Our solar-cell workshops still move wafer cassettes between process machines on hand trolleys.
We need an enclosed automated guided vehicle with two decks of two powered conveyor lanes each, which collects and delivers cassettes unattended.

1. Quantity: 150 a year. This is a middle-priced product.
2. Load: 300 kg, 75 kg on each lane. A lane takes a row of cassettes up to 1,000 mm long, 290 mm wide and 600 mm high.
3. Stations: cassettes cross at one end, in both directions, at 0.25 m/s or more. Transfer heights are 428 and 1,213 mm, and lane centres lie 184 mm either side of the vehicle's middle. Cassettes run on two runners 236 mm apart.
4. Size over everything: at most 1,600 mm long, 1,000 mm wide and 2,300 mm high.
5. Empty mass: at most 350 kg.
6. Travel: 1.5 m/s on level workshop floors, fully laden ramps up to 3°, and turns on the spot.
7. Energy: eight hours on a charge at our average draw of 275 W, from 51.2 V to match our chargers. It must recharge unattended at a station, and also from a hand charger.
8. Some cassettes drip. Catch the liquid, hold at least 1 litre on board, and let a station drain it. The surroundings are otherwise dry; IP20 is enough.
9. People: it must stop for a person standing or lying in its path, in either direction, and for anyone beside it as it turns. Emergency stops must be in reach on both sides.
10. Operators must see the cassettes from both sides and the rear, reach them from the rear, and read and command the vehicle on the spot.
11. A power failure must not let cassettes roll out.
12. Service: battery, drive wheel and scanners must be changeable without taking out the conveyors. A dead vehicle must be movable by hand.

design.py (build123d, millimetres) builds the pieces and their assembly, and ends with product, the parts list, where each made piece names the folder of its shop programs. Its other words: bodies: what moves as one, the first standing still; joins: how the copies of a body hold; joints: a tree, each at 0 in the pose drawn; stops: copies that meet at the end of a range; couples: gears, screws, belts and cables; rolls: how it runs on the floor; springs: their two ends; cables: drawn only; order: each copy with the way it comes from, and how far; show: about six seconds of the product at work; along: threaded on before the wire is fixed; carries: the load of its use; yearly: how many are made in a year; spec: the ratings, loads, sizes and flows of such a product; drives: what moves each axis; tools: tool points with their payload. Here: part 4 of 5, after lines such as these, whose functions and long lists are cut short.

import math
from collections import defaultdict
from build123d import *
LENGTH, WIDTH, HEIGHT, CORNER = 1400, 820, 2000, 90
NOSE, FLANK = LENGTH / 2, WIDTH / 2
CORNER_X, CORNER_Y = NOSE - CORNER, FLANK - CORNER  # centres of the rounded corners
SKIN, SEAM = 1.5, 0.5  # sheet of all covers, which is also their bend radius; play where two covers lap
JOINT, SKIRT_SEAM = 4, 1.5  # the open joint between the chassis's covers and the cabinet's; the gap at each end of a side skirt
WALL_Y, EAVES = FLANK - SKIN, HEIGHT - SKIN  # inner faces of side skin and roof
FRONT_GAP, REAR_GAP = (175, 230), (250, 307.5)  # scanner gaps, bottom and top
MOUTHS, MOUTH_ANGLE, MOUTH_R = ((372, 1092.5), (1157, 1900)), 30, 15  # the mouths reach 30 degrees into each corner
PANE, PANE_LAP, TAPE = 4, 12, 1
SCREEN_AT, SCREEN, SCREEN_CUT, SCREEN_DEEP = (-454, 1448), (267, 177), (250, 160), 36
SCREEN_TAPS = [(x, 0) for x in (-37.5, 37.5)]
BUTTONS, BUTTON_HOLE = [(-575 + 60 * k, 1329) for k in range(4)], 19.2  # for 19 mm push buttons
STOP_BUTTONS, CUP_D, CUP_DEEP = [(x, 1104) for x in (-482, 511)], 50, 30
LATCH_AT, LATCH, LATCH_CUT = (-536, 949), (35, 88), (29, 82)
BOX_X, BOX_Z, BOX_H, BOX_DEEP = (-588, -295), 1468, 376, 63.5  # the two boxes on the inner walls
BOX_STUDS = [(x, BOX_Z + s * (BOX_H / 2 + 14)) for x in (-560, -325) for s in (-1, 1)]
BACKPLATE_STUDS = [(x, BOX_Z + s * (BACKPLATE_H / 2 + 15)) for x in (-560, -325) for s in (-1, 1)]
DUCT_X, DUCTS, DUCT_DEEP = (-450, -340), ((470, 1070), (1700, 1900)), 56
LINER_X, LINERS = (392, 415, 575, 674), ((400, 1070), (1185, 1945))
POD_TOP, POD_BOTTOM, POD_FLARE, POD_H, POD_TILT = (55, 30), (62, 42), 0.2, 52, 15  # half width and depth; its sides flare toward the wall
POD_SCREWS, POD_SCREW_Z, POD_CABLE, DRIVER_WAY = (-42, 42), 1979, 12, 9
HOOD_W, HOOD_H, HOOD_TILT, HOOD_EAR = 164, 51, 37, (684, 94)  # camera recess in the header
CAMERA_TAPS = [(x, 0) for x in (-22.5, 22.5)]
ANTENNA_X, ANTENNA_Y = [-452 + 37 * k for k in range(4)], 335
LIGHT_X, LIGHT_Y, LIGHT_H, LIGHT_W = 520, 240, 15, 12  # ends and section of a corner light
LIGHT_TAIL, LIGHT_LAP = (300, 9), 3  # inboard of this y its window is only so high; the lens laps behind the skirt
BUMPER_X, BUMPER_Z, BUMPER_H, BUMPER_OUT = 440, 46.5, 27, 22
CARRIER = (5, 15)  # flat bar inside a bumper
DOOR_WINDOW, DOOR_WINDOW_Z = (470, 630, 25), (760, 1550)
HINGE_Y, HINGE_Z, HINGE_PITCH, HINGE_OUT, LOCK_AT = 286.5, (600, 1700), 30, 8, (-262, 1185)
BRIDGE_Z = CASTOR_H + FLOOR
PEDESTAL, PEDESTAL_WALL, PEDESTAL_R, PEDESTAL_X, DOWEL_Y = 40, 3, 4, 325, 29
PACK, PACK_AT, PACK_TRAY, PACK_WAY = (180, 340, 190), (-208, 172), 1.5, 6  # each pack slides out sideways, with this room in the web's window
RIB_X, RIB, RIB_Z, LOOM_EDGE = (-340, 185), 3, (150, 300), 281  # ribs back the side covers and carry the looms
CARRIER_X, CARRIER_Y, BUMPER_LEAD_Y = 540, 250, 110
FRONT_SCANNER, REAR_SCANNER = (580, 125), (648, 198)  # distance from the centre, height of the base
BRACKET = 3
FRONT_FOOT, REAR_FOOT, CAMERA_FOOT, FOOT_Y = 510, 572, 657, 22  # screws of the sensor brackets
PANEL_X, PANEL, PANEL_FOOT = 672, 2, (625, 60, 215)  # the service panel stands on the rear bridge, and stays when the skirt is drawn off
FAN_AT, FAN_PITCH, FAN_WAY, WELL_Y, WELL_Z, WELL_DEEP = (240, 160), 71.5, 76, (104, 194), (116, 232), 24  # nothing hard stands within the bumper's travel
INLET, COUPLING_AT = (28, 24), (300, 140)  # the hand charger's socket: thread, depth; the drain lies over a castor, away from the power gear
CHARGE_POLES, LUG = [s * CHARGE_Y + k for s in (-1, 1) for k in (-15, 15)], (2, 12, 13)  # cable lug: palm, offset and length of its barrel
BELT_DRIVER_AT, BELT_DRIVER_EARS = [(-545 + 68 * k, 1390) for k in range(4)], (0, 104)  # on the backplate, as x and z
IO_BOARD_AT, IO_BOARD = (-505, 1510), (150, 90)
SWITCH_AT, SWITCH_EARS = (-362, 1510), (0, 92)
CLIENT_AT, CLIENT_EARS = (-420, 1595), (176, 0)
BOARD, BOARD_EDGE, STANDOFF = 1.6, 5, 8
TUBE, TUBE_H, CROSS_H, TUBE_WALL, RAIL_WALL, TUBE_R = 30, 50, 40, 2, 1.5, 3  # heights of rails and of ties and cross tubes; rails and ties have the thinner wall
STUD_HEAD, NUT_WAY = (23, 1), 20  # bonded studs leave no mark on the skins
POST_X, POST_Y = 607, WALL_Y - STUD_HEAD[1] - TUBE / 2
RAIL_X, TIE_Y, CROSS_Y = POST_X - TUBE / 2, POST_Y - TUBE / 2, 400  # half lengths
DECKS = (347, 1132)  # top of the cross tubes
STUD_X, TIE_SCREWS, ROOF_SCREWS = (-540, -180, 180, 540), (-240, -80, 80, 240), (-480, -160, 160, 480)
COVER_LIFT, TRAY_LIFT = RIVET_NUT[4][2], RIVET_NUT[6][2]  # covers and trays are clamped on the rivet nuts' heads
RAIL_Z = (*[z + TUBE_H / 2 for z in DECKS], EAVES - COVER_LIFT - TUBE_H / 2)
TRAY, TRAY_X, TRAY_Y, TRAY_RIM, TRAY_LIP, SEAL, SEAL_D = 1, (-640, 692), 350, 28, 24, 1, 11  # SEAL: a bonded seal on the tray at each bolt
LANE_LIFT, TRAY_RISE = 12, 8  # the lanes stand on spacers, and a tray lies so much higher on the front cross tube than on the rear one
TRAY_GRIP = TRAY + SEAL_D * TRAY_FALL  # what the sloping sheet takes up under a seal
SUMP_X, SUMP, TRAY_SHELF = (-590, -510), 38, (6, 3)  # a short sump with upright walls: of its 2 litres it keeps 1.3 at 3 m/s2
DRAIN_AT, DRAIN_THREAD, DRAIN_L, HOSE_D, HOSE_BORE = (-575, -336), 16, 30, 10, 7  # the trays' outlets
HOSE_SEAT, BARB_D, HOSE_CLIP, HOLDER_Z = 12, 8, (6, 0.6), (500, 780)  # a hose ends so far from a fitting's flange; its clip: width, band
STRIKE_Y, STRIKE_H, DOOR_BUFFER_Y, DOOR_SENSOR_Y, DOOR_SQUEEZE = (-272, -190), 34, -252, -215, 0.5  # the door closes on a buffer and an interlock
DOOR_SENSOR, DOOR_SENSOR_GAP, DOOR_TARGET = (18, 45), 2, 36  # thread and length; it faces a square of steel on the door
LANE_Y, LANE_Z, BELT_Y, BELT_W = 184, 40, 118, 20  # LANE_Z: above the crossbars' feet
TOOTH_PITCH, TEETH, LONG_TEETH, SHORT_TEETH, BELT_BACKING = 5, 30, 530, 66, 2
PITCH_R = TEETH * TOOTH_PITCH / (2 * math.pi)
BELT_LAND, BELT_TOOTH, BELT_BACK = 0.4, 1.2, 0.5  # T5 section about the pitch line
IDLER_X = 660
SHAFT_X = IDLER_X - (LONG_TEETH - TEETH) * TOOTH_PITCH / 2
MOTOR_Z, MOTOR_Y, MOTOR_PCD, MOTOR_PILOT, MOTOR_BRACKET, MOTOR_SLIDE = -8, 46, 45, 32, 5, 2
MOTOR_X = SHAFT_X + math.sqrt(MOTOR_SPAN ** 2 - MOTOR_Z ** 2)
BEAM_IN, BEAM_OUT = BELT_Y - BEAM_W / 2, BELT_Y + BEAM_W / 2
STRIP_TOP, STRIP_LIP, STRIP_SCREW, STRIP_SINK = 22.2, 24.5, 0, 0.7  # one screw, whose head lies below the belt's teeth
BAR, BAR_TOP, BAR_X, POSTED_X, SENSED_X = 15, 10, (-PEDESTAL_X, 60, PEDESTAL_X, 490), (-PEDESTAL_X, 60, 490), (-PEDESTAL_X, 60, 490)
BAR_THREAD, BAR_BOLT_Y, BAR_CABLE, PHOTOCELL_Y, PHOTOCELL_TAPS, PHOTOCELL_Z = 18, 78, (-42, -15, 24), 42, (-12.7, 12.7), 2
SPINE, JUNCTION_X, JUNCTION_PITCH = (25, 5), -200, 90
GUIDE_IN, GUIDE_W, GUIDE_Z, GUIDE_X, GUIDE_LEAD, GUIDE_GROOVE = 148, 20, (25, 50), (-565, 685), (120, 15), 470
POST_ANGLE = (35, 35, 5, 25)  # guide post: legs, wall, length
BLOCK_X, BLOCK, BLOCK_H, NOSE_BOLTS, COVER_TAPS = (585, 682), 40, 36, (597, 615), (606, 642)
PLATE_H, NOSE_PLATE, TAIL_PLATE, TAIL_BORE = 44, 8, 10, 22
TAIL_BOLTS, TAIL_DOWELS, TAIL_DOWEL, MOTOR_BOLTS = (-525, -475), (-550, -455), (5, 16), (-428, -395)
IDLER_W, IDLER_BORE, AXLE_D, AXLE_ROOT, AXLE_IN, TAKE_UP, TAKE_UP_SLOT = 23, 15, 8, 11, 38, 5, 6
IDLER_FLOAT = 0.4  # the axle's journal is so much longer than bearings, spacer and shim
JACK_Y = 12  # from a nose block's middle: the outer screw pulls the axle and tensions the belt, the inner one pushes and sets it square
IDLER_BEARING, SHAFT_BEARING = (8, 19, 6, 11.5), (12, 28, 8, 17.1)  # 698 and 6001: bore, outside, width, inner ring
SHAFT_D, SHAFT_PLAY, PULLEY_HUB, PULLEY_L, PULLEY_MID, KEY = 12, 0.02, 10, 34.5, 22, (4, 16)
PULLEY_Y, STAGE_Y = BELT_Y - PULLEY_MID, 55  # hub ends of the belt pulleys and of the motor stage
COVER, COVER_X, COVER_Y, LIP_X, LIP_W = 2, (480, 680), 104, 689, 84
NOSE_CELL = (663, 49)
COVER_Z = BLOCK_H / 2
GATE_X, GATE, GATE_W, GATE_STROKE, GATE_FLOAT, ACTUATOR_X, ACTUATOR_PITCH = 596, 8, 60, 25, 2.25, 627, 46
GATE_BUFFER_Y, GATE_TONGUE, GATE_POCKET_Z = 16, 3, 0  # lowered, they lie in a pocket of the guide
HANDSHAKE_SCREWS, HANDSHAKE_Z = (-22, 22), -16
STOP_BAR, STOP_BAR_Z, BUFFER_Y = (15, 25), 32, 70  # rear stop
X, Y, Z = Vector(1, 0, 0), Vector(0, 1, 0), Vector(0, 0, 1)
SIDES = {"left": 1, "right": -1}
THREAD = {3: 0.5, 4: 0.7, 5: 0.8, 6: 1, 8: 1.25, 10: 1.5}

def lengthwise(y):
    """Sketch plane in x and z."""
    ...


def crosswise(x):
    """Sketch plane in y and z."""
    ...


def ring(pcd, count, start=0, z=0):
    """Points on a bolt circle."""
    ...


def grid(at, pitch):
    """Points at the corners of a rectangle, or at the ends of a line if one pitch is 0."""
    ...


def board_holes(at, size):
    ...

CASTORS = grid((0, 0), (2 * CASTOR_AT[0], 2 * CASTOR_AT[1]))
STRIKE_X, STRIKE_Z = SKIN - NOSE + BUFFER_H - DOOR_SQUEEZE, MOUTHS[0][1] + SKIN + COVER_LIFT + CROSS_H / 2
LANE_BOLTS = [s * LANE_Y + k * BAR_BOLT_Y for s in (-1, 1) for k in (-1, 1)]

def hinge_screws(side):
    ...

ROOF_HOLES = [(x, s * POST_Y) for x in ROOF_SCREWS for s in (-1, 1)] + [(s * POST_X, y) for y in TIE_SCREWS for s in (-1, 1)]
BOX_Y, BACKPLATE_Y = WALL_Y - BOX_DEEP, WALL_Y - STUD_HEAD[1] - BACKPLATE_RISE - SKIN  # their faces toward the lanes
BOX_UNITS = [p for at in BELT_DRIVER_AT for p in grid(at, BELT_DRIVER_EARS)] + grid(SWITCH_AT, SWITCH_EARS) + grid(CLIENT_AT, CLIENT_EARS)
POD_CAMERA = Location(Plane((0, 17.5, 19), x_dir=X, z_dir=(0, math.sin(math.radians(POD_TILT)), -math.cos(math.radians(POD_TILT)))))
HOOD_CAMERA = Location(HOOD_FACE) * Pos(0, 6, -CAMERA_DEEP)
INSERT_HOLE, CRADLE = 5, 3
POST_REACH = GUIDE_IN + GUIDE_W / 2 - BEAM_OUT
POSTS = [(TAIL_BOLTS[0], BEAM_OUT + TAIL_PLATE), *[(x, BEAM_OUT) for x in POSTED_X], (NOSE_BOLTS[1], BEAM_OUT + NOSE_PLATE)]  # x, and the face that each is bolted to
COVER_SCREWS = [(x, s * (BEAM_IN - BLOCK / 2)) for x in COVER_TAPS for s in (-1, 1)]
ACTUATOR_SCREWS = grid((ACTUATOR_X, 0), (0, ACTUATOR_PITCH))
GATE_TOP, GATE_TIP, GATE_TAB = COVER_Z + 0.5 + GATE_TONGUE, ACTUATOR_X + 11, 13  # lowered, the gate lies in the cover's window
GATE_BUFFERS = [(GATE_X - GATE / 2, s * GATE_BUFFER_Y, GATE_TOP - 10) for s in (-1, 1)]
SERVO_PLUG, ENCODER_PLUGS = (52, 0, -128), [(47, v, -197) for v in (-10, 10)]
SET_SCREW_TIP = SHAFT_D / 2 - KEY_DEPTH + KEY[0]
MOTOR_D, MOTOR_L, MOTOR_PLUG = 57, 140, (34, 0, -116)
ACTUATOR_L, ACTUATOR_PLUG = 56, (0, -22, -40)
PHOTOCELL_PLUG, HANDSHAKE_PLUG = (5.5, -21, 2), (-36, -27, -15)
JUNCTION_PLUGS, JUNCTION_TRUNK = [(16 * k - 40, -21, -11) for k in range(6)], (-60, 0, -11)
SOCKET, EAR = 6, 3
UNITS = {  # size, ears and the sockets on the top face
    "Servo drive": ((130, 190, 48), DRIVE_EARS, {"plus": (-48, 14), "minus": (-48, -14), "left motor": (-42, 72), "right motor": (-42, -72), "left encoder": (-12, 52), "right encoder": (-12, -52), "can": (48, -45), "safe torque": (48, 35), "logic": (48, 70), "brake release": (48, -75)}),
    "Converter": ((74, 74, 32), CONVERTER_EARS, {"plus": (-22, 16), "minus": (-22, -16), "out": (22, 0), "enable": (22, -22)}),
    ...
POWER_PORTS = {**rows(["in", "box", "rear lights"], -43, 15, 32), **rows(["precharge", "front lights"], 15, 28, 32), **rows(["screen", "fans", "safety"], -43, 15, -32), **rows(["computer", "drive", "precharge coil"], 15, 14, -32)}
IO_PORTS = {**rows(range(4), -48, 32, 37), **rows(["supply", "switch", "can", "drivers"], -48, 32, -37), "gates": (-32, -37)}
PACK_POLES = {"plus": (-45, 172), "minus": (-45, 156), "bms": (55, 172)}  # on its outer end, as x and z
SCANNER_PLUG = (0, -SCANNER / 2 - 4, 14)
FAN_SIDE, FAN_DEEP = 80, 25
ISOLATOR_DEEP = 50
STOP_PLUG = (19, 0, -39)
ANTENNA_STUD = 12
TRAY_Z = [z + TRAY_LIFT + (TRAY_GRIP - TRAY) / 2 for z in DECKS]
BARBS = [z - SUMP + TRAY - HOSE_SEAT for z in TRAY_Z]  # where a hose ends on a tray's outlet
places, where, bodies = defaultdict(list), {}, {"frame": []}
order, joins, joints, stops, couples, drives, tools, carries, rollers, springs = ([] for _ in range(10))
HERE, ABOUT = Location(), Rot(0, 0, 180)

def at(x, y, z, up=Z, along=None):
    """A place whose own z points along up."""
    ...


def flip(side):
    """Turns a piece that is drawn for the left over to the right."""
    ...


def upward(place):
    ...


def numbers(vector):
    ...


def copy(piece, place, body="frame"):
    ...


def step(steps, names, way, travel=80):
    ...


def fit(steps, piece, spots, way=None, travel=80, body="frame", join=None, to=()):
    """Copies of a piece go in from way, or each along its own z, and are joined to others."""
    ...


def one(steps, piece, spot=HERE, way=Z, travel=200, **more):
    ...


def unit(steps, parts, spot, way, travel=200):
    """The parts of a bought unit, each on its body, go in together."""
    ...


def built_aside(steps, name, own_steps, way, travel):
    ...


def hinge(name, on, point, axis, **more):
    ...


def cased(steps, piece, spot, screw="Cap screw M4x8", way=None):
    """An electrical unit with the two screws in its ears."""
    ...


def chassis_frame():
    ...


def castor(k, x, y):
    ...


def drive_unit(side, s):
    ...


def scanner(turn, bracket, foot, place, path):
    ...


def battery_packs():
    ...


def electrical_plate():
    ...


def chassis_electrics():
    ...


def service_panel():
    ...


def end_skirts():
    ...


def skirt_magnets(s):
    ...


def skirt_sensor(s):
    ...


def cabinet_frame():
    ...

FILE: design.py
def drip_trays():
    """The upper tray empties into the lower one, and that into the coupling on the service panel, which the charging station opens."""
    outlets = []
    for deck, z, under in zip(("lower", "upper"), DECKS, TRAY_Z):
        steps, name = [], f"{deck} tray"
        tray = one(steps, "Drip tray", Pos(0, 0, under))
        for s in (1, -1):
            one(steps, "Tray side", Pos(0, s * (TRAY_Y - TRAY / 2), under), Y * s, join="weld", to=[tray])
        outlets.append(one(steps, "Drain outlet", Pos(*DRAIN_AT, under - SUMP + TRAY)))
        one(steps, "Drain nut", at(*DRAIN_AT, under - SUMP, -Z), -Z)
        one(steps, "Lip seal", Pos(TRAY_X[1], 0, under + TRAY_LIP), X, join="glue", to=[tray])
        fit(order, f"Spacer {TRAY_RISE}", [Pos(PEDESTAL_X, y, z + TRAY_LIFT) for y in LANE_BOLTS])
        order.extend([{"group": name, "steps": steps}, {"put": ["@" + name], "path": [[0, 0, 96], [LENGTH, 0, 0]]}])
    for piece, spot, barbs in (("Lower hose", HERE, [outlets[0], "Drain coupling-1"]), ("Upper hose", Pos(*DRAIN_AT, BARBS[1]), outlets[1:])):
        name = copy(piece, spot)
        order.append({"put": [name], "in_place": "threaded"})
        for barb in barbs:
            clip = copy("Hose clip", where[barb] * Pos(0, 0, -HOSE_SEAT - 2))
            order.append({"put": [clip], "in_place": "opened"})
            joins.extend([[name, barb, "press"], [clip, name, "clamp"]])


def glaze(steps, wall, kind, spot, way):
    """Tape and pane on the inner face of a wall; spot lies on that face."""
    tape = one(steps, f"{kind} tape", Pos(way * TAPE / 2) * spot, way, join="glue", to=[wall])
    one(steps, f"{kind} pane", Pos(way * (TAPE + PANE / 2)) * spot, way, join="glue", to=[tape])


def screen_and_buttons(steps):
    screen = at(SCREEN_AT[0], -FLANK, SCREEN_AT[1], -Y, X)
    unit(steps, {"Screen": "frame", "Screen glass": "frame"}, screen, -Y)
    one(steps, "Screen clamp", screen, Y)
    fit(steps, "Button screw M4x8", [screen * at(u, v, -SCREEN_DEEP - SKIN, -Z) for u, v in SCREEN_TAPS])
    for x, z in BUTTONS:
        unit(steps, {"Push button": "frame", "Push button cap": "frame"}, at(x, -FLANK, z, -Y, X), -Y)
    fit(steps, "Push button nut", [at(x, -WALL_Y, z, Y, Z) for x, z in BUTTONS])


def backplate(outer_steps):
    """Its units face the lanes, and are plugged before the cover goes on; their plugs are angled."""
    steps, back, corners = [], BACKPLATE_Y + SKIN, board_holes(IO_BOARD_AT, IO_BOARD)
    plate = one(steps, "Backplate", Pos(0, 0, BOX_Z))
    fit(steps, "Clinch nut", [at(x, back, z, Y) for x, z in BOX_UNITS], join="press", to=[plate])
    fit(steps, "Clinch standoff", [at(x, back, z, -Y) for x, z in corners], Y, join="press", to=[plate])
    for piece, spots in (("Belt driver", BELT_DRIVER_AT), ("Ethernet switch", [SWITCH_AT]), ("Wireless client", [CLIENT_AT])):
        for x, z in spots:
            cased(steps, piece, at(x, BACKPLATE_Y, z, -Y, -X))
    one(steps, "IO board", at(IO_BOARD_AT[0], back - STANDOFF, IO_BOARD_AT[1], -Y, -X), -Y)
    fit(steps, "Button screw M3x6", [at(x, back - STANDOFF - BOARD, z, -Y) for x, z in corners])
    built_aside(outer_steps, "backplate", steps, -Y, 150)
    stud_nuts(outer_steps, BACKPLATE_STUDS, 1)


def stud_nuts(steps, studs, s):
    fit(steps, "Flange nut M6", [at(x, s * (WALL_Y - STUD_HEAD[1] - SKIN), z, -Y * s) for x, z in studs])


def last_covers():
    for (side, s), box in zip(SIDES.items(), ("Control box", "Screen box")):
        one(order, box, Pos(0, 0, BOX_Z) * flip(s), -Y * s)
        stud_nuts(order, BOX_STUDS, s)
        skirt = copy(f"{side.title()} skirt", HERE)
        order.append({"put": [skirt], "path": [[0, 0, JOINT - SEAM], [0, 80 * s, 0]]})
        joins.extend([skirt, magnet, "magnet"] for magnet in magnets[s])


def camera_pod(outer_steps, side, s):
    steps, out, base = [], Y * s, Pos(0, s * FLANK, HEIGHT - POD_H) * Rot(0, 0, 90 - 90 * s)
    bracket = one(steps, "Pod bracket", base)
    fit(steps, "Clinch nut", [at(x, s * (FLANK + SKIN), POD_SCREW_Z, out) for x in POD_SCREWS], join="press", to=[bracket])
    one(steps, "Camera pod", base, out, join="weld", to=[bracket])
    one(steps, "Grommet", at(0, s * FLANK, POD_SCREW_Z, out), -out, 40, join="snap", to=[bracket])
    depth_camera(steps, base * POD_CAMERA, "Button screw M4x8", SKIN)
    built_aside(outer_steps, f"{side} pod", steps, out, 80)
    fit(outer_steps, "Button screw M4x8", [at(x, s * WALL_Y, POD_SCREW_Z, -out) for x in POD_SCREWS])


def side_wall(side, s):
    steps, out = [], Y * s
    skin = one(steps, f"{side.title()} skin")
    studs = [(x, z) for x in STUD_X for z in RAIL_Z] + BOX_STUDS + BACKPLATE_STUDS * (s > 0)
    joins.extend([skin, stud, "glue"] for stud in fit(steps, "Bonding stud", [at(x, s * WALL_Y, z, -out) for x, z in studs]))
    for kind in ("Lower", "Upper"):
        glaze(steps, skin, kind, Location(lengthwise(s * WALL_Y)), -out)
    for piece, ends in list(zip(("Lower duct", "Upper duct"), DUCTS))[:1 + (s > 0)]:
        one(steps, piece, Pos(0, 0, sum(ends) / 2) * flip(s), -out, join="glue", to=[skin])
    for x, z in STOP_BUTTONS:
        one(steps, "Stop cup", at(x, s * FLANK, z, out), out, join="glue", to=[skin])
        seat = at(x, s * (FLANK - CUP_DEEP), z, out, X * (1 if x < 0 else -1))
        unit(steps, {"Stop button": "frame", "Stop button head": "frame"}, seat, out)
        for piece in ("Stop button nut", "Stop button contacts"):
            one(steps, piece, seat, -out)
    (backplate if s > 0 else screen_and_buttons)(steps)
    camera_pod(steps, side, s)
    built_aside(order, f"{side} wall", steps, out, 200)
    for z in RAIL_Z:
        fit(order, "Flange nut M6", [at(x, s * (POST_Y + TUBE / 2 - RAIL_WALL), z, -out) for x in STUD_X], travel=200)
    for piece, (z0, z1) in zip(("Lower liner", "Upper liner"), LINERS):
        one(order, piece, Pos(0, 0, (z0 + z1) / 2) * flip(s), -out, join="glue", to=[f"Front post-{1 if s > 0 else 2}"])  # it only leans on the skin, which can come off
    return skin


def depth_camera(steps, spot, screw, seat):
    fit(steps, "Depth camera", [spot])
    fit(steps, screw, [spot * at(u, v, -seat, -Z) for u, v in CAMERA_TAPS])


def ends_and_roof():
    latch = at(LATCH_AT[0], -FLANK, LATCH_AT[1], -Y, X)
    one(order, "Service latch", latch, -Y)
    one(order, "Latch pawl", latch, Y)
    fit(order, "Button screw M5x12", [latch * at(0, 0, TIE_Y - FLANK - 2, -Z)])
    steps, inner, z = [], [], MOUTHS[1][1]
    one(steps, "Front header")
    hood = one(inner, "Camera hood")
    fit(inner, "Insert", [at(HOOD_EAR[0], s * HOOD_EAR[1], z + SKIN, -Z) for s in (-1, 1)], join="press", to=[hood])  # they are melted in
    depth_camera(inner, HOOD_CAMERA, "Cap screw M4x10", CRADLE)
    built_aside(steps, "camera hood", inner, -X, 150)
    fit(steps, "Button screw M4x8", [at(HOOD_EAR[0], s * HOOD_EAR[1], z, -Z) for s in (-1, 1)])
    built_aside(order, "front header", steps, Z, 150)
    one(order, "Rear header", ABOUT)
    steps = []
    one(steps, "Roof")
    spots = [(x, s * ANTENNA_Y) for s in (1, -1) for x in ANTENNA_X]
    for k, spot in enumerate(spots):
        antennas.append(one(steps, "Stub antenna" if k in (3, 4) else "Antenna", Pos(*spot, HEIGHT)))
    fit(steps, "Antenna nut", [at(*spot, EAVES, -Z) for spot in spots])
    built_aside(order, "roof", steps, Z, 100)
    fit(order, "Button screw M4x12", [Pos(x, y, HEIGHT) for x, y in ROOF_HOLES if abs(y) == POST_Y])
    fit(order, "Button screw M4x16", [Pos(x, y, HEIGHT) for x, y in ROOF_HOLES if abs(x) == POST_X])


DOOR_SWING = 180


def rear_door(jamb):
    steps, inside = [], SKIN - NOSE
    buffer = one(order, "Buffer", at(STRIKE_X, DOOR_BUFFER_Y, STRIKE_Z, -X), -X)
    one(order, "Door sensor", at(inside + SKIN + DOOR_SENSOR_GAP, DOOR_SENSOR_Y, STRIKE_Z, -X), -X)
    for piece, y, x, way in (("Flange nut M6", DOOR_BUFFER_Y, BRACKET, X), ("Sensor nut", DOOR_SENSOR_Y, 0, -X), ("Sensor nut", DOOR_SENSOR_Y, BRACKET, X)):
        order.append({"put": [copy(piece, at(STRIKE_X + x, y, STRIKE_Z, way))], "path": [numbers(way * 28), [0, 0, -2 * STRIKE_H]]})
    door = one(steps, "Door", body="door")
    one(steps, "Door target", at(inside, DOOR_SENSOR_Y, STRIKE_Z, X, Y), X, body="door", join="glue", to=[door])
    for z in DOOR_WINDOW_Z:
        spot = Location(crosswise(inside)) * Pos(0, z, 0)
        tape = one(steps, "Door tape", spot * Pos(0, 0, TAPE / 2), X, body="door", join="glue", to=[door])
        one(steps, "Door pane", spot * Pos(0, 0, TAPE + PANE / 2), X, body="door", join="glue", to=[tape])
    lock = at(-NOSE, *LOCK_AT, -X, -Y)
    unit(steps, {"Lock barrel": "door", "Lock plug": "door lock"}, lock, -X)
    one(steps, "Barrel nut", at(inside, *LOCK_AT, X, Z), X, body="door")
    for z in HINGE_Z:
        unit(steps, {"Hinge fixed leaf": "frame", "Hinge moving leaf": "door"}, at(-NOSE, HINGE_Y, z, -X, -Y), -X)
    fit(steps, "Button screw M5x8", [at(inside, y, z, X) for y, z in hinge_screws(-1)], body="door")
    built_aside(order, "door", steps, -X, 100)
    fit(order, "Button screw M5x8", [at(inside, y, z, X) for y, z in hinge_screws(1)], travel=30)
    cam = one(order, "Lock cam", lock, X, 30, body="door lock")
    hinge("door", "frame", (-NOSE - HINGE_OUT, HINGE_Y, HINGE_Z[0]), -Z, range=[0, DOOR_SWING], after={"door lock": 90}, holds_by=[cam, jamb])
    stops.extend([{"joint": "door", "at": 0, "between": [door, buffer]}, {"joint": "door", "at": DOOR_SWING, "between": ["Hinge moving leaf-1", "Hinge fixed leaf-1"]}])
    hinge("door lock", "door", lock.position, X, range=[0, 90], holds_by=["Lock plug-1", "Lock barrel-1"])


def guide_posts(steps, o, s, posts):
    fit(steps, "Guide post", [o * Pos(x, s * y, GUIDE_Z[0]) * Rot(0, 0, 90 - 90 * s) for x, y in posts], Y * s)


def bolt_seats(o, s, xs, y):
    """Bolts from the side bear on the face at y, or on a guide post."""
    return [o * at(x, s * (y + POST_ANGLE[2] * ((x, y) in POSTS)), 0, Y * s) for x in xs]


def lane_bed(steps, o):
    """Crossbars, rails, gives the strips."""
    fit(steps, "Crossbar", [o * Pos(x, 0, 0) for x in BAR_X])
    cells = [o * Pos(x + BAR / 2, PHOTOCELL_Y, PHOTOCELL_Z) for x in SENSED_X]
    fit(steps, "Photocell", cells, X)
    fit(steps, "Cap screw M3x20", [cell * at(11, y, 0, X) for cell in cells for y in PHOTOCELL_TAPS])
    one(steps, "Junction box", o * Pos(JUNCTION_X, 0, BAR_TOP))
    one(steps, "Spine", o)
    fit(steps, "Countersunk screw M5x12", [o * Pos(x, 0, BAR_TOP + SPINE[1]) for x in BAR_X])
    fit(steps, "Button screw M4x12", [o * Pos(JUNCTION_X + s * JUNCTION_PITCH / 2, 0, BAR_TOP + SPINE[1]) for s in (-1, 1)])
    for s in (1, -1):
        rail = one(steps, "Belt rail", o * Pos(0, s * BELT_Y, 0), Y * s)
        fit(steps, "Tail dowel", [o * at(x, s * (BEAM_OUT - TAIL_DOWEL[1] / 2), 0, Y * s) for x in TAIL_DOWELS], travel=30, join="press", to=[rail])
        guide_posts(steps, o, s, POSTS[1:-1])
        fit(steps, "Cap screw M6x45", bolt_seats(o, s, POSTED_X, BEAM_OUT))
        fit(steps, "Cap screw M6x40", [o * at(x, s * BEAM_OUT, 0, Y * s) for x in BAR_X if x not in POSTED_X])
    strips = fit(steps, "Wear strip", [o * Pos(0, s * BELT_Y, 0) for s in (1, -1)], -X, LENGTH)
    fit(steps, "Countersunk screw M4x12", [o * Pos(STRIP_SCREW, s * BELT_Y, STRIP_TOP - STRIP_SINK) for s in (1, -1)])
    return strips


def bearing(steps, size, spot, way, outer_body, inner_body):
    return unit(steps, {f"{size} bearing outer": outer_body, f"{size} bearing inner": inner_body}, spot, way, 60)


def lane_idler(steps, o, name, s):
    own, out = [], Y * s
    axis = o * at(IDLER_X, s * (BEAM_IN + 1), 0, out, X)
    idler = one(own, "Idler", axis * Pos(0, 0, IDLER_W / 2), body=name)
    one(own, "Idler spacer", axis * Pos(0, 0, IDLER_BEARING[2]), out)
    for z, way in ((0, -out), (IDLER_W - IDLER_BEARING[2], out)):
        joins.append([bearing(own, "Idler", axis * Pos(0, 0, z), way, name, "frame")[0], idler, "press"])
    one(own, "Idler axle", axis * Pos(0, 0, -IDLER_FLOAT), -out)
    one(own, "Shim ring", axis * Pos(0, 0, IDLER_W), out)
    nose = o * flip(s) * Pos(0, BEAM_IN - BLOCK / 2, 0)
    one(steps, "Nose block", nose)
    built_aside(steps, name, own, out, 80)
    one(steps, "Nose plate", o * Pos(0, s * (BEAM_OUT + NOSE_PLATE / 2), 0), out)
    guide_posts(steps, o, s, POSTS[-1:])
    fit(steps, "Cap screw M6x90", bolt_seats(o, s, NOSE_BOLTS, BEAM_OUT + NOSE_PLATE), travel=120)
    fit(steps, "Button screw M5x16", [o * at(IDLER_X, s * (BEAM_OUT + NOSE_PLATE), 0, out)])
    fit(steps, "Cap screw M4x30", [nose * at(BLOCK_X[1], JACK_Y, 0, X)])
    fit(steps, "Set screw M4x20", [nose * at(IDLER_X + AXLE_ROOT / 2 + 20, -JACK_Y, 0, X)])
    hinge(name, "frame", axis.position, Y)
    return idler


def keyed_pulley(steps, o, x, y, z, s, body):
    """Key, pulley and set screw; the hub's end lies at y, and the pulley comes from side s."""
    spot = o * at(x, y, z, Y * s, Z)
    one(steps, "Key", spot * Pos(0, 0, KEY[1] / 2 + 1), body=body)
    pulley = one(steps, "Pulley", spot, Y * s, 120, body=body)
    fit(steps, "Set screw M5x8", [spot * at(SET_SCREW_TIP + 8, 0, PULLEY_HUB / 2, X)], body=body)
    return pulley


def looped(steps, piece, spot):
    belt = copy(piece, spot)
    steps.append({"put": [belt], "in_place": "wound"})  # an endless belt is looped on from the side before the tail plates
    return belt


def lane_drive(steps, o, name, idlers):
    """Cross shaft, motor stage, belts and tail plates. 7 N m pull 290 N; the driver limits the torque to 10 N m."""
    shaft, own, motor = f"{name} shaft", [], []
    axle = one(own, "Cross shaft", o * at(SHAFT_X, 0, 0, Y, Z), body=shaft)
    stage = keyed_pulley(own, o, SHAFT_X, STAGE_Y, 0, 1, shaft)
    pulleys = {s: keyed_pulley(own, o, SHAFT_X, s * PULLEY_Y, 0, s, shaft) for s in (1, -1)}
    built_aside(steps, shaft, own, -X, 80)
    face = o * at(MOTOR_X, MOTOR_Y, MOTOR_Z, Y, X)
    one(motor, "Motor bracket", o)
    case, output = step(motor, [copy("Belt motor", face), copy("Belt motor shaft", face * Rot(0, 0, -90), name)], -Y, 100)
    fit(motor, "Cap screw M4x12", [face * Pos(p) for p in ring(MOTOR_PCD, 4, 45, MOTOR_BRACKET)])
    driver = keyed_pulley(motor, o, MOTOR_X, STAGE_Y, MOTOR_Z, 1, name)
    built_aside(steps, f"{name} motor", motor, Z, 120)
    fit(steps, "Cap screw M6x40", bolt_seats(o, 1, MOTOR_BOLTS, BEAM_OUT))
    fit(steps, "Flange nut M6", [o * at(x, BEAM_IN - MOTOR_BRACKET, 0, -Y) for x in MOTOR_BOLTS], travel=30)
    belt = looped(steps, "Motor belt", o * at(SHAFT_X, STAGE_Y + PULLEY_MID, 0, -Y, (MOTOR_X - SHAFT_X, 0, MOTOR_Z)))
    couples.append({"follows": shaft, "drive": name, "between": [stage, driver], "belt": belt})
    for side, s in SIDES.items():
        own, belt = [], looped(steps, "Conveyor belt", o * at(SHAFT_X, s * BELT_Y, 0, -Y, X))
        couples.append({"follows": f"{name} {side} idler", "drive": shaft, "between": [idlers[s], pulleys[s]], "belt": belt})
        plate = one(own, f"{side.title()} tail plate", o * Pos(0, s * BEAM_OUT, 0))
        outer, inner = bearing(own, "Shaft", o * at(SHAFT_X, s * BEAM_OUT, 0, Y * s), -Y * s, "frame", shaft)
        joins.extend([[outer, plate, "press"], [inner, axle, "glue"]])  # with a retaining compound that a puller parts
        built_aside(steps, f"{name} {side} tail", own, Y * s, 60)
        guide_posts(steps, o, s, POSTS[:1])
        fit(steps, "Cap screw M6x30", bolt_seats(o, s, TAIL_BOLTS, BEAM_OUT + TAIL_PLATE))
    hinge(name, "frame", face.position, Y)
    hinge(shaft, "frame", where[axle].position, Y)
    drives.append({"joint": name, "by": [case, output], "rated": 7, "peak": 10, "speed": 720})


NOSE_PHOTOCELL = Pos(NOSE_CELL[0], NOSE_CELL[1] + 11, PHOTOCELL_Z) * Rot(0, 0, -90)


def lane_nose(steps, o, name):
    own, welded, gate, top = [], [], f"{name} stop", COVER_Z + COVER
    one(own, "Nose cover", o)
    case, rod = unit(own, {"Stop actuator": "frame", "Stop rod": gate}, o * Pos(ACTUATOR_X, 0, COVER_Z), -Z)
    fit(own, "Button screw M4x8", [o * Pos(x, y, top) for x, y in ACTUATOR_SCREWS])
    one(own, "Handshake unit", o * Pos(LIP_X - COVER, 0, 0), -Z)
    fit(own, "Button screw M3x8", [o * at(LIP_X, y, HANDSHAKE_Z, X) for y in HANDSHAKE_SCREWS])
    one(own, "Photocell", o * NOSE_PHOTOCELL, Y)
    fit(own, "Cap screw M3x16", [o * NOSE_PHOTOCELL * at(0, y, 0, -X) for y in PHOTOCELL_TAPS])
    blade = one(welded, "Gate", o, body=gate)
    one(welded, "Gate tongue", o, X, body=gate, join="weld", to=[blade])
    fit(welded, "Gate buffer", [o * at(*spot, -X) for spot in GATE_BUFFERS], body=gate)
    built_aside(own, gate, welded, Z, 80)
    fit(own, "Gate screw", [o * Pos(ACTUATOR_X, 0, GATE_TOP - GATE_TONGUE)], body=gate)
    built_aside(steps, f"{name} nose", own, Z, 120)
    fit(steps, "Button screw M4x8", [o * Pos(x, y, top) for x, y in COVER_SCREWS])
    joints.append({"name": gate, "type": "slide", "on": "frame", "moves": gate, "at": numbers(where[case].position), "axis": [0, 0, 1], "range": [0, GATE_STROKE]})
    stops.extend({"joint": gate, "at": end, "between": [rod, case]} for end in (0, GATE_STROKE))
    drives.append({"joint": gate, "by": [case, rod], "rated": 30, "peak": 40, "speed": 50})  # the motor lowers the gate; without power the actuator's spring raises it


def lane(name, o):
    steps = []
    strips = lane_bed(steps, o)
    one(steps, "Gate guide", o)
    idlers = {s: lane_idler(steps, o, f"{name} {side} idler", s) for side, s in SIDES.items()}
    lane_drive(steps, o, name, idlers)
    lane_nose(steps, o, name)
    one(steps, "Stop bar", o * Pos(SHAFT_X, 0, STOP_BAR_Z))
    fit(steps, "Cap screw M5x35", [o * Pos(SHAFT_X, s * (BEAM_OUT + TAIL_PLATE / 2), STOP_BAR_Z + STOP_BAR[1]) for s in (1, -1)])
    fit(steps, "Buffer", [o * at(SHAFT_X + STOP_BAR[0] / 2, s * BUFFER_Y, STOP_BAR_Z + STOP_BAR[1] / 2, X) for s in (1, -1)])
    fit(steps, "Side guide", [o * Pos(0, 0, sum(GUIDE_Z) / 2) * flip(s) * Pos(0, GUIDE_IN, 0) for s in (1, -1)], Z)
    fit(steps, "Button screw M5x30", [o * Pos(x, s * (y + POST_REACH), GUIDE_Z[1]) for x, y in POSTS for s in (1, -1)])
    bolts = grid((0, 0), (2 * PEDESTAL_X, 2 * BAR_BOLT_Y))
    for x, length in ((-PEDESTAL_X, LANE_LIFT), (PEDESTAL_X, LANE_LIFT - TRAY_RISE)):
        feet = [o * Pos(x, s * BAR_BOLT_Y, -LANE_Z - length) for s in (-1, 1)]
        fit(order, "Bonded seal", [foot * Pos(0, 0, -SEAL) for foot in feet])
        fit(order, f"Spacer {length}", feet)
    order.extend([{"group": name, "steps": steps}, {"put": ["@" + name], "path": [[0, 0, 15], [LENGTH, 0, 0]]}])
    fit(order, "Cap screw M6x80", [o * Pos(x, y, BAR_TOP) for x, y in bolts], travel=120)
    tools.append({"on": strips[0], "at": numbers(o.position + Z * (PITCH_R + BELT_BACK + BELT_BACKING)), "payload_kg": LANE_LOAD})
    carries.append({"on": strips, "newtons": round(LANE_LOAD * 9.81)})


LANE_LOAD = 75  # kg
LANES = {f"{deck} {side} lane": Pos(0, s * LANE_Y, z + TRAY_LIFT + TRAY_GRIP + SEAL + LANE_LIFT + LANE_Z) for deck, z in zip(("lower", "upper"), DECKS) for side, s in SIDES.items()}
dowels, antennas = [], []
chassis_frame()
for hand, sign in SIDES.items():
    drive_unit(hand, sign)
for number, (castor_x, castor_y) in enumerate(CASTORS, 1):
    castor(number, castor_x, castor_y)
magnets = {sign: skirt_magnets(sign) for sign in SIDES.values()}
for sign in SIDES.values():
    skirt_sensor(sign)
chassis_electrics()
service_panel()
scanner(ABOUT, "Rear scanner bracket", REAR_FOOT, REAR_SCANNER, [[0, 0, 200]])
cabinet_frame()
skins = [side_wall(hand, sign) for hand, sign in SIDES.items()]
ends_and_roof()
electrical_plate()
scanner(HERE, "Front scanner bracket", FRONT_FOOT, FRONT_SCANNER, [[0, 0, 3], [0, 120, 0], [250, 0, 0]])
battery_packs()
drip_trays()
end_skirts()
rear_door(skins[1])
for lane_name, lane_place in LANES.items():
    lane(lane_name, lane_place)
last_covers()


# ---------------------------------------------------------------- cables
# Rail 51.2 V, 63 A, 10 mm2: two packs in parallel, each with its protection board, main fuse, isolator; from there
#   two contactors in series (coils and mirror contacts on the safety controller) to the servo drive and the lanes' converter: 10 mm2, 50 A, 120 A peak;
#   across the second one, with a 2 A fuse at each tap, the 47 ohm resistor and the power board's relay, to precharge them: 1 mm2, 1.2 A at most;
#   the charge contactor (coil on the safety controller) to the charging plates: 10 mm2, 40 A;
#   the socket for a hand charger, with no contactor in its way, so that it wakes and charges flat packs: 10 mm2;
#   ahead of the contactors, only the logic converter: 6 mm2, 5 A. Both converters have input fuses, and run while their enable is closed to minus.
# Rail 24 V logic, 8 A: left converter, started by a link at its enable as soon as the isolator is on, power board, fused branches to computer, safety controller, the servo drive's logic and brakes, screen, lights, fans and IO board.
# Rail 24 V lanes, 20 A: right converter, behind both contactors and started by the safety controller, to the four belt drivers (2.5 mm2) and to the IO board's gate stages.
# Wheel motors with their brakes: servo drive, 2.5 mm2 for the phases. It limits starts to 1 m/s2 and to the motors' rated torque. Each safety encoder has two outputs, to the servo drive and to the safety controller.
# Belt motors with their Hall sensors: belt drivers; they run only at a station, where it covers the open belt ends.
# Stop actuator with its end switch: its junction box, and one trunk to the IO board's MOSFETs, inputs and RS-485 bus.
# Four stop buttons, two safety edges, door sensor, two skirt sensors, push buttons: safety controller. It has the servo drive ramp down, then takes its torque off, closes the brakes
#   and opens both contactors, which cuts wheels, belts and gates; the gates spring up.
# Two scanners: safety controller, which picks their fields by the wheels' speed and direction, and holds docking to 0.3 m/s. A field that is
#   entered gives a watched ramp stop with the power on; the contactors open only if the ramp is missed. Laden, the tyres brake at 1.3 m/s2, so the field is 1.4 m long at 1.5 m/s.
#   On ramps the computer holds the vehicle to 1 m/s, and the field for that speed allows for the 0.8 m/s2 that are left downhill.
#   The safety controller holds reversing to 0.12 m/s: laden, with 50 ms of reaction, the vehicle then stops in 10 of the rear safety edge's 17 mm.
#   It holds the corners to that speed in a turn on the spot too, which the computer starts only after a warning, and while both side cameras see a clear flank.
# Brake release button: servo drive, which feeds both brakes from the logic rail while it is held and the torque is off. With flat packs the jack bolts serve.
# Packs' protection boards, inertial sensor, low cameras, speaker, screen, CAN, the lights' DMX lines: computer. Depth cameras and wireless client: Ethernet switch, with PoE.
# The looms are tied to the ribs and to mounts in ducts and boxes; ties and the cables' plugs are not drawn
cables = []
RED, BLACK, ORANGE, SIGNAL, DATA = "red rubber", "black rubber", "orange rubber", "grey rubber", "#2f5f8f rubber"
BEND = 3.6  # radius, in diameters
POWER_Z, OVER_PACKS, PACK_LEAD_Y, POWER_X = 205, 240, 376, -445  # tracks of the battery cables

PLATE_LOOP_Z, UNDER_DECK = 220, 160  # leads arch over the electrical plate, and run under the front deck
LOOM_X, LOOM_Y, LOOM_Z, LOOM_PITCH = 235, 275, 226, 7  # a flat loom runs aft on each side
RISER_X, RISER_Y, RISER_PITCH = -443, 371, 7.4  # and rises between tray and rail
LANE_RISER_Y = 361  # the lanes' cables rise in a second row
ROOF_Z, BOX_LEVELS, SCREEN_LEAD_Y = POD_SCREW_Z, (354, 350), 391
LAMP_X = NOSE - SKIN - LIGHT_W - 1.6


def cable(d, finish, *corners, end="frame"):
    """A cable along straight runs with round bends; its last bend and plug move with the body end."""
    points = [Vector(p) for p in corners]
    ways = [(b - a).normalized() for a, b in zip(points, points[1:])]
    through = [(points[0], ways[0])]
    for corner, before, after in zip(points[1:], ways, ways[1:]):
        half = math.radians(before.get_angle(after)) / 2
        if half > 0.005:
            leg, rise = BEND * d * math.tan(half), BEND * d * (1 / math.cos(half) - 1)
            middle = [(corner + (after - before).normalized() * rise, (before + after).normalized())] if half > 0.3 else []
            through += [(corner - before * leg, before), *middle, (corner + after * leg, after)]
    through.append((points[-1], ways[-1]))
    cables.append({"d": d, "finish": finish, "through": [[end if k >= len(through) - 4 else "frame", numbers(p), numbers(way)] for k, (p, way) in enumerate(through)]})


def point(name, *local):
    return (where[name] * Pos(*local)).position


def socket(piece, name, number=1):
    (_, _, height), _, sockets = UNITS[piece]
    return point(f"{piece}-{number}", *sockets[name], height + SOCKET)


def power_port(name):
    return point("Power board-1", *POWER_PORTS[name], BOARD)


def io_port(name):
    return point("IO board-1", *IO_PORTS[name], BOARD)


def above(p, z):
    return Vector(p.X, p.Y, z)


def arch(d, finish, start, finish_at, z, *via, end="frame"):
    """From one upright socket to another, at the height z."""
    cable(d, finish, start, above(start, z), *[(*p, z)[:3] for p in via], above(finish_at, z), finish_at, end=end)


def battery_cables():
    plus, minus, bms = ([point(f"Battery pack-{k}", x, PACK[1] / 2 + SOCKET, z) for k in (1, 2)] for x, z in PACK_POLES.values())
    first, second, charge = ({name: socket("Contactor", name, k) for name in ("in", "out")} for k in (1, 2, 3))
    live, switched = (point("Isolator-1", s * 12, 0, ISOLATOR_DEEP) for s in (1, -1))
    poles, inlet = [point(f"Cable lug-{k}", 0, *LUG[1:]) for k in (1, 2)], [point("Charging socket-1", 0, s * 6, -INLET[1]) for s in (1, -1)]
    fuse, fused = socket("Main fuse", "in"), socket("Main fuse", "out")
    drive = {name: socket("Servo drive", name) for name in ("plus", "minus")}

    def aft(pole, x):
        """From a pack's plug through the rib's window."""
        y = math.copysign(PACK_LEAD_Y, pole.Y)
        return [pole, (pole.X, y, pole.Z), (x, y, pole.Z)]

    def to_drive(y):
        """Over the packs to the servo drive's minus stud, where all returns meet."""
        return [(RIB_X[0] + 20, y, OVER_PACKS), (40, y, OVER_PACKS), above(drive["minus"], OVER_PACKS), drive["minus"]]

    cable(7, RED, *aft(plus[0], -405), (-405, -270, plus[0].Z), above(fuse, 130), fuse)
    cable(7, RED, *aft(plus[1], -385), above(fuse, 120), fuse)
    for pole, s in zip(minus, (1, -1)):
        cable(7, BLACK, *aft(pole, -385), (-385, s * 150, pole.Z), (-385, s * 20, OVER_PACKS), *to_drive(s * 20))
    cable(7, RED, fused, above(fused, 140), (-480, -290, live.Z), (-540, live.Y - 50, live.Z), live + X * 50, live)
    cable(7, RED, switched, switched + X * 60, above(first["in"], switched.Z), first["in"])
    cable(7, RED, inlet[0], inlet[0] + X * 40, (-560, inlet[0].Y, 197), above(first["in"], 197), first["in"])
    cable(7, BLACK, inlet[1], inlet[1] + X * 55, (inlet[1].X + 55, -110, OVER_PACKS), (POWER_X, -40, OVER_PACKS), *to_drive(-40))
    arch(7, RED, first["out"], second["in"], POWER_Z - 10)
    arch(7, RED, second["out"], drive["plus"], OVER_PACKS + 10, (POWER_X, 40), (40, 40))
    arch(7, RED, first["in"], charge["in"], POWER_Z + 17, (-520, -110), (-520, 50))
    cable(7, RED, charge["out"], above(charge["out"], POWER_Z - 10), (-560, charge["out"].Y, POWER_Z - 10), poles[0] + X * 35, poles[0])
    cable(7, BLACK, poles[1], poles[1] + X * 75, above(poles[1] + X * 75, OVER_PACKS), (POWER_X, -30, OVER_PACKS), *to_drive(-30))
    arch(6, RED, first["in"], socket("Converter", "plus", 2), OVER_PACKS + 20, (POWER_X, 60), (40, 60))
    arch(6, RED, drive["plus"], socket("Converter", "plus"), POWER_Z)
    arch(6, BLACK, drive["minus"], socket("Converter", "minus"), POWER_Z - 17, (90, -60), (90, -140))
    arch(6, BLACK, drive["minus"], socket("Converter", "minus", 2), POWER_Z - 17, (90, 30), (90, 110))
    for pole, name in (("in", "battery"), ("out", "drive")):
        arch(6, RED, second[pole], socket("Precharge fuse", name), 190)
    arch(3, RED, socket("Precharge fuse", "resistor"), socket("Precharge resistor", "out"), 155)
    for pole, (side, s) in zip(bms, SIDES.items()):
        start, out = socket("Computer", f"{side} pack"), pole + Y * s * 18
        cable(4, SIGNAL, start, above(start, OVER_PACKS), (120, s * 200, OVER_PACKS), (60, out.Y, OVER_PACKS), above(out, OVER_PACKS), out, pole)


def plate_cables():
    """Between the units on the electrical plate, to the wheel motors, the skirt sensors and the front end."""
    safety, computer = (lambda name, piece=piece: socket(piece, name) for piece in ("Safety controller", "Computer"))

    def forward(start, y):
        """Off the front of the plate, and down under the deck."""
        return [start, above(start, PLATE_LOOP_Z), (420, y, PLATE_LOOP_Z), (445, y, UNDER_DECK)]

    for k, (side, s) in enumerate(SIDES.items(), 1):
        arch(9, ORANGE, socket("Servo drive", f"{side} motor"), point(f"Servo housing-{k}", *SERVO_PLUG), PLATE_LOOP_Z, end=f"{side} arm")
        for piece, plug, z in zip(("Servo drive", "Safety controller"), ENCODER_PLUGS[::-s], (PLATE_LOOP_Z - 20, PLATE_LOOP_Z + 10)):
            arch(5, "green rubber", socket(piece, f"{side} encoder"), point(f"Servo encoder-{k}", *plug), z, end=f"{side} arm")
        start, sensor = safety(f"{side} skirt"), point(f"Skirt sensor-{k}", 0, 0, -DOOR_SENSOR[1])
        turn = sensor - Y * s * 18
        cable(4, "yellow rubber", start, above(start, LOOM_Z), (turn.X, s * 200, LOOM_Z), above(turn, LOOM_Z), turn, sensor)
    arch(6, BLACK, socket("Converter", "out", 2), power_port("in"), PLATE_LOOP_Z - 45)
    arch(5, BLACK, power_port("computer"), computer("supply"), PLATE_LOOP_Z - 25, (390, -10))
    arch(4, BLACK, power_port("drive"), socket("Servo drive", "logic"), PLATE_LOOP_Z - 38)
    arch(4, BLACK, power_port("safety"), safety("supply"), PLATE_LOOP_Z)
    arch(4, SIGNAL, power_port("precharge coil"), safety("precharge"), PLATE_LOOP_Z)
    arch(4, DATA, safety("computer"), computer("safety"), PLATE_LOOP_Z)
    arch(4, SIGNAL, safety("safe torque"), socket("Servo drive", "safe torque"), PLATE_LOOP_Z - 5)
    arch(4, SIGNAL, safety("enable"), socket("Converter", "enable"), PLATE_LOOP_Z)
    arch(3, BLACK, socket("Converter", "minus", 2), socket("Converter", "enable", 2), UNDER_DECK + 5)
    arch(4, DATA, computer("can"), socket("Servo drive", "can"), PLATE_LOOP_Z - 22)
    imu, horn = socket("Inertial sensor", "plug"), point("Speaker-1", 0, 0, 35)
    cable(4, DATA, *forward(computer("imu"), -110), (imu.X, -200, UNDER_DECK), above(imu, UNDER_DECK), imu)
    cable(4, SIGNAL, computer("speaker"), above(computer("speaker"), LOOM_Z), (270, horn.Y, LOOM_Z), (270, horn.Y, UNDER_DECK), above(horn, UNDER_DECK), horn)
    eye, lens, edge = point("Scanner-2", *SCANNER_PLUG), point("Low camera-1", 0, 0, 0), Vector(NOSE + CARRIER[0], BUMPER_LEAD_Y, BUMPER_Z)
    cable(4, DATA, *forward(safety("front scanner"), -70), (500, -78, UNDER_DECK), eye - Y * 34, eye)
    cable(4, DATA, *forward(computer("camera"), -95), (lens.X - 22, -95, UNDER_DECK), above(lens - X * 22, UNDER_DECK), lens - X * 22, lens)
    cable(4, SIGNAL, *forward(safety("front bumper"), 60), (500, edge.Y, UNDER_DECK), above(edge - X * 45, UNDER_DECK), edge - X * 45, edge)
    lamp = [Vector(LAMP_X, s * (LIGHT_Y - LIGHT_LAP), FRONT_GAP[0] - SKIN - LIGHT_H / 2) for s in (1, -1)]
    supply = power_port("front lights")
    for finish, start, end, way in ((SIGNAL, [supply, above(supply, UNDER_DECK)], lamp[0], -1), (DATA, forward(computer("front lights"), -125), lamp[1], 1)):
        cable(4, finish, *start, (CORNER_X, end.Y + way * 60, UNDER_DECK), end + (0, way * 40, -2), end - Z * 2)
    cable(4, SIGNAL, lamp[0] + Z * 2, lamp[1] + Z * 2)


def loom(start, s, k, x, row=0):
    """From an upright socket into place k of the loom on side s, and aft to x."""
    y, z, turn = s * (LOOM_Y - row * LOOM_PITCH), LOOM_Z + k * LOOM_PITCH, min(start.X - 50, LOOM_X)
    if start.X > LOOM_X and start.Y * s < 100:
        way = [(LOOM_X, s * 150, z), (LOOM_X, y, z)]
    else:
        way = [(turn, s * 185, z), (turn - 60, y, z)]
    return [start, above(start, z), *way, Vector(x, y, z)]


def riser(k):
    return RISER_X + k * RISER_PITCH


def up_the_wall(start, s, k, place):
    """Along the loom to the foot of a riser."""
    return [*loom(start, s, k, riser(place)), (riser(place), s * RISER_Y, LOOM_Z + k * LOOM_PITCH)]


def rear_cables():
    for name, number, s, k in (("first coil", 1, -1, 3), ("second coil", 2, 1, 3), ("charge coil", 3, 1, 2)):
        coil = socket("Contactor", "coil", number)
        way = loom(socket("Safety controller", name), s, k, coil.X - 14 * (number % 3))
        cable(4, SIGNAL, *way, above(coil + Y * s * 50 - X * 14 * (number % 3), way[-1].Z), above(coil, way[-1].Z), coil)
    for row, end in enumerate((socket("Precharge resistor", "in"), socket("Precharge fuse", "relay"))):
        way = loom(power_port("precharge") + X * (5 * row - 2.5), 1, 4, end.X, row)
        cable(3, RED, *way, above(end, way[-1].Z), end)
    button, lens = point("Push button-1", 0, 0, -34), point("Low camera-2", 0, 0, 0)
    cable(4, SIGNAL, *loom(socket("Servo drive", "brake release"), -1, 9, -500), (button.X + 35, button.Y - 45, button.Z), button + X * 35, button)
    cable(4, DATA, *loom(socket("Computer", "rear camera"), 1, 0, -580, 1), lens + (35, 150, 25), lens + (22, 45, 20), lens + X * 22, lens)
    eye, edge = point("Scanner-1", *SCANNER_PLUG), Vector(-NOSE - CARRIER[0], -BUMPER_LEAD_Y, BUMPER_Z)
    cable(4, DATA, *loom(socket("Safety controller", "rear scanner"), 1, 0, eye.X), eye + Y * 60, eye)
    down = Vector(-CAMERA_FOOT, 12 - PANEL_FOOT[1], BRIDGE_Z + 16)  # between the camera's bracket and the panel's foot
    cable(4, SIGNAL, *loom(socket("Safety controller", "rear bumper"), -1, 1, -540), (-605, -200, down.Z), (-605, -100, down.Z), down, above(down, BUMPER_Z), edge + X * 40, edge)
    lamp = [Vector(-LAMP_X, s * (LIGHT_Y - LIGHT_LAP), REAR_GAP[0] - SKIN - LIGHT_H / 2) for s in (1, -1)]
    cable(4, SIGNAL, *loom(power_port("rear lights"), 1, 1, -CORNER_X), lamp[0] + (40, -45, -2), lamp[0] - (0, 45, 2), lamp[0] - Z * 2)
    cable(4, DATA, *loom(socket("Computer", "rear lights"), -1, 1, -CORNER_X, 1), lamp[1] + (40, 45, -2), lamp[1] + (0, 45, -2), lamp[1] - Z * 2)
    cable(4, SIGNAL, *[p + Z * 2 for p in (lamp[0], lamp[0] - Y * 40, lamp[0] - (9, 90, 0), lamp[1] + (-9, 90, 0), lamp[1] + Y * 40, lamp[1])])
    fans = [Vector(-PANEL_X - 6, s * FAN_AT[0], FAN_AT[1] + FAN_SIDE / 2) for s in (-1, 1)]
    cable(4, SIGNAL, *loom(power_port("fans"), -1, 0, fans[0].X + 20), above(fans[0] - Y * 5, LOOM_Z), fans[0] - Y * 5)
    arch(4, SIGNAL, *fans, fans[0].Z + 20, (-585, fans[0].Y), (-585, fans[1].Y))


def out_of_wall(p, y):
    return Vector(p.X, y, p.Z)


def into_box(place, port, level, y=RISER_Y):
    """From the left riser into the control box, to a socket."""
    x, foot = riser(place), BOX_Z - BOX_H / 2
    return [(x, y, foot + 12), (x, BOX_LEVELS[level], foot + 40), out_of_wall(port, BOX_LEVELS[level]), port]


def down_to_box(k, port, level):
    """From under the roof down the upper duct, to a socket."""
    x, top = riser(k), BOX_Z + BOX_H / 2
    return [(x, RISER_Y, top - 6), (x, BOX_LEVELS[level], top - 28), out_of_wall(port, BOX_LEVELS[level]), port]


def in_box(d, finish, start, end, level=0):
    cable(d, finish, start, out_of_wall(start, BOX_LEVELS[level]), out_of_wall(end, BOX_LEVELS[level]), end)


def wall_cables():
    for k, (side, s) in enumerate(SIDES.items()):
        rear, front = (point(f"Stop button contacts-{2 * k + n}", *STOP_PLUG) for n in (1, 2))
        over = DECKS[1] + 8
        cable(4, "yellow rubber", *up_the_wall(socket("Safety controller", f"{side} stop"), s, 5, 0), (riser(0), s * RISER_Y, rear.Z - 32), (riser(0), rear.Y, rear.Z), rear)
        cable(4, "yellow rubber", *up_the_wall(socket("Safety controller", f"{side} front stop"), s, 6, 13), (riser(13), s * RISER_Y, over), (riser(13) + 40, s * LANE_RISER_Y, over), (PEDESTAL_X + 30, s * LANE_RISER_Y, over), (front.X - 90, s * LANE_RISER_Y, front.Z), front - X * 30, front)
    cable(5, BLACK, *up_the_wall(power_port("box"), 1, 7, 5.5), *into_box(5.5, io_port("supply"), 0))
    cable(4, DATA, *up_the_wall(socket("Computer", "box can"), 1, 8, 7.7), *into_box(7.7, io_port("can"), 0))
    cable(5, DATA, *up_the_wall(socket("Computer", "uplink"), 1, 9, 8.7), *into_box(8.7, socket("Ethernet switch", "uplink"), 0))
    cable(6, BLACK, *up_the_wall(socket("Converter", "out"), 1, 10, 6.7), *into_box(6.7, socket("Belt driver", "supply", 4), 1))
    for k in (1, 2, 3):
        in_box(5, BLACK, socket("Belt driver", "supply", k + 1), socket("Belt driver", "supply", k))
        in_box(4, DATA, socket("Belt driver", "can", k + 1), socket("Belt driver", "can", k))
    in_box(4, BLACK, socket("Belt driver", "supply", 2), io_port("gates"), 1)
    in_box(4, DATA, io_port("drivers"), socket("Belt driver", "can", 3))
    in_box(4, BLACK, io_port("switch"), socket("Ethernet switch", "supply"), 1)
    in_box(4, DATA, socket("Ethernet switch", "client"), socket("Wireless client", "lan"))
    sensor, low = point("Door sensor-1", 0, 0, -DOOR_SENSOR[1]), DUCTS[0][1] + 12
    turn = sensor + X * 17
    cable(4, "yellow rubber", *up_the_wall(socket("Safety controller", "door"), -1, 2, 2), (riser(2), -RISER_Y, low), (turn.X, -LANE_RISER_Y, low), above(turn, low), turn, sensor)
    foot = BOX_Z - BOX_H / 2
    for finish, start, k, place in ((BLACK, power_port("screen"), 7, 8), (DATA, socket("Computer", "screen"), 8, 10)):
        cable(5, finish, *up_the_wall(start, -1, k, place), (riser(place), -RISER_Y, foot - 75), (riser(place), -SCREEN_LEAD_Y, foot - 25), (riser(place), -SCREEN_LEAD_Y, SCREEN_AT[1] - SCREEN_CUT[1] / 2 + 0.5))
    backs, y = [point(f"Push button-{k}", 0, 0, -34) for k in range(2, 6)], 3 - LANE_RISER_Y
    cable(4, SIGNAL, *up_the_wall(socket("Safety controller", "buttons"), -1, 4, 6), (riser(6), -RISER_Y, foot - 60), (riser(6), y, foot - 20), out_of_wall(backs[3] - Z * 4, y), backs[3] - Z * 4)
    for a, b in zip(backs, backs[1:]):
        cable(3, SIGNAL, a + X * 3, out_of_wall(a + X * 3, y), out_of_wall(b - X * 3, y), b - X * 3)


def roof_cables():
    for k, name in enumerate(antennas):
        stud, place = point(name, 0, 0, -ANTENNA_STUD), 2 * (k % 4) + k // 4
        z = ROOF_Z - 16 - 4 * (k % 4) - 2 * (k // 4)
        way = [(stud.X + 12, stud.Y + 60, z), (stud.X + 12, 250, z)] if stud.Y < 0 else []
        cable(2.8, BLACK, stud, above(stud, z), *way, (riser(place), RISER_Y, z), *down_to_box(place, socket("Wireless client", place), 0))
    for k, name in enumerate(("left", "right", "front")):
        back, out = point(f"Depth camera-{k + 1}", 0, 0, 0), -upward(where[f"Depth camera-{k + 1}"])
        y, place = LANE_RISER_Y - 5 * k, 12 - k
        if name == "front":
            turn, under = back + out * 24, EAVES - TUBE_H - 8
            way = [turn, (turn.X, 300, turn.Z), (turn.X, y, under), (RAIL_X - 20, y, under), (RAIL_X - 80, y, ROOF_Z - 5)]
        else:
            way = [back + out * ((ROOF_Z - back.Z) / out.Z), (0, y if name == "left" else y - 60, ROOF_Z), (-60, y, ROOF_Z)]
        cable(4, DATA, back, *way, (riser(place), y, ROOF_Z), (riser(place), RISER_Y, ROOF_Z - 60), *down_to_box(place, socket("Ethernet switch", name), 1))


def lane_cables(k, o):
    """Sensors and stop actuator to the junction box; its trunk and the motor's cable across the tray and up the left wall."""
    def run(d, finish, *corners, then=()):
        cable(d, finish, *[o.position + Vector(p) for p in corners], *then)

    hole_y, hole_z, _ = BAR_CABLE
    plugs = [Vector(JUNCTION_X, 0, BAR_TOP) + p for p in map(Vector, JUNCTION_PLUGS)]
    cells = [Vector(x + BAR / 2, PHOTOCELL_Y, PHOTOCELL_Z) + PHOTOCELL_PLUG for x in SENSED_X]
    stop, link = Vector(ACTUATOR_X, 0, COVER_Z) + ACTUATOR_PLUG, Vector(LIP_X - COVER, 0, 0) + HANDSHAKE_PLUG
    run(3.5, SIGNAL, cells[0], (cells[0].X, -50, cells[0].Z), plugs[0] - Y * 29, plugs[0])
    for n, start in enumerate((stop, link, cells[2], cells[1], (NOSE_PHOTOCELL * Pos(PHOTOCELL_PLUG)).position), 1):
        _, y, z = Vector(0, hole_y, hole_z) + ((0, -5, -3), (0, 1, 0), (0, -2, 6), (0, 6, -5), (0, 5, 5))[n - 1]
        if n == 1:
            head = [(start.X, y, z)]
        elif n == 2:
            head = [start - X * 12, (start.X - 36, y, z)]
        elif n == 5:
            head = [start - X * 13.5, start - (13.5, 0, 26), start - (75, 0, 26), (start.X - 115, y, z)]
        else:
            head = [start - Y * 12, (start.X + 26, -10, z), (start.X + 26, y, z)]
        plug = plugs[n] - Y * (44 - 5 * n)
        run(3.5, SIGNAL, start, *head, (BAR_X[1] - 40, y, z), plug + X * 90, plug, plugs[n])
    low, edge = 6 - LANE_Z, TRAY_Y - 30 - o.position.Y
    trunk, motor = Vector(JUNCTION_X, 0, BAR_TOP) + JUNCTION_TRUNK, Vector(MOTOR_X + MOTOR_PLUG[0], MOTOR_Y + MOTOR_PLUG[2], MOTOR_Z)
    motor_place = 9 + 2 * (k % 2) + 0.5
    for d, finish, place, head, port, level in ((6, ORANGE, motor_place, [motor], socket("Belt driver", "motor", k + 1), 1),
                                                (5, SIGNAL, motor_place + 1, [trunk, trunk - X * 12, (BAR_X[0] + 24, hole_y, hole_z), (BAR_X[0] - 5, hole_y, hole_z)], io_port(k), 0)):
        x, last = riser(place), Vector(head[-1])
        wall, aside = LANE_RISER_Y - o.position.Y, place - 8 * (k < 2)  # the lower deck's cables make room for the upper deck's
        jog = [(x, wall, 40), (riser(aside), wall, 110)] if k < 2 else []
        run(d, finish, *head, (x, last.Y, last.Z), (x, last.Y + 70, low), (x, edge, low), (x, wall, 0), *jog, then=into_box(aside, port, level, LANE_RISER_Y))


battery_cables()
plate_cables()
rear_cables()
wall_cables()
roof_cables()
for number, lane_place in enumerate(LANES.values()):
    lane_cables(number, lane_place)

# ---------------------------------------------------------------- what each piece is
def made(material, finish, *names):
    return {name: {"folder": name.lower().replace(" ", "_"), "material": material, "finish": finish} for name in names}


def bought(name, material, finish, grams, threads=(), **more):
    return {"bought": name, "material": material, "finish": finish, "grams": grams, **({"threads": list(threads)} if threads else {}), **more}


def thread(d, spots, way, depth, male=False, pitch=None):
    return [{"male": male, "d": d, "pitch": pitch or THREAD[d], "from": numbers(p), "to": numbers(Vector(p) + way * depth)} for p in spots]


ORIGIN = [(0, 0, 0)]
WHITE, DARK, GREY = "#f0f0f0 paint", "dark grey paint", "#b4b6b8 paint"
STEEL, ALLOY, SHEET_ALLOY, STAINLESS = "mild steel S235", "aluminium 6061-T6", "aluminium 5052-H32", "stainless steel 304"
REDUCER, SERVO = "planetary reducer 15:1, flange output, 90 N m", "servo motor 80 mm, 48 V 750 W, 2.4 N m, with 3 N m brake and two-channel safety encoder, 2500 lines"
CASTOR, GEARMOTOR = "twin-wheel swivel castor 75, 100 high, polyurethane, 350 kg", "brushless planetary gear motor 57 mm, 24 V 100 W, 25:1, 7 N m"
ACTUATOR, FAN = "geared linear actuator 24 V 12 W, 30 N, stroke 25 in 0.5 s, with return spring and end switch", "filter fan 80 x 80 x 25, 24 V 2.4 W"
STOP, BUTTON = "two-channel emergency stop with key release, 40 mm mushroom in a 22 mm hole, 24 V 3 A", "flat stainless push button for a 19 mm hole, 24 V 2 A, 1 NO"
PANEL_PC, HINGE, LOCK = "touchscreen 10.1 inch, 24 V 10 W", "screw-on hinge 50 x 50, zinc", "cam lock 19 x 16, cam 35"
LATCH_NAME, TAPE_NAME = "flush push latch 35 x 88, zinc", "acrylic foam glazing tape 1 mm, black"
STANDARD = {"Cap": "ISO4762", "Button": "ISO7380", "Countersunk": "ISO10642", "Set": "ISO4026"}
pieces = {
    **made(STEEL, DARK, "Floor", "Front bridge", "Rear bridge", "Castor pad", "Web", "Pivot lug", "Stop bracket", "Rib", "Pedestal", "Pedestal pad", "Swing arm", "Pivot boss"),
    **made(STEEL, DARK, "Arm box", "Spring pad", "Spring spigot", "Mudguard", "Bulkhead"),
    **made("spring steel", "blackened steel", "Wheel spring"),
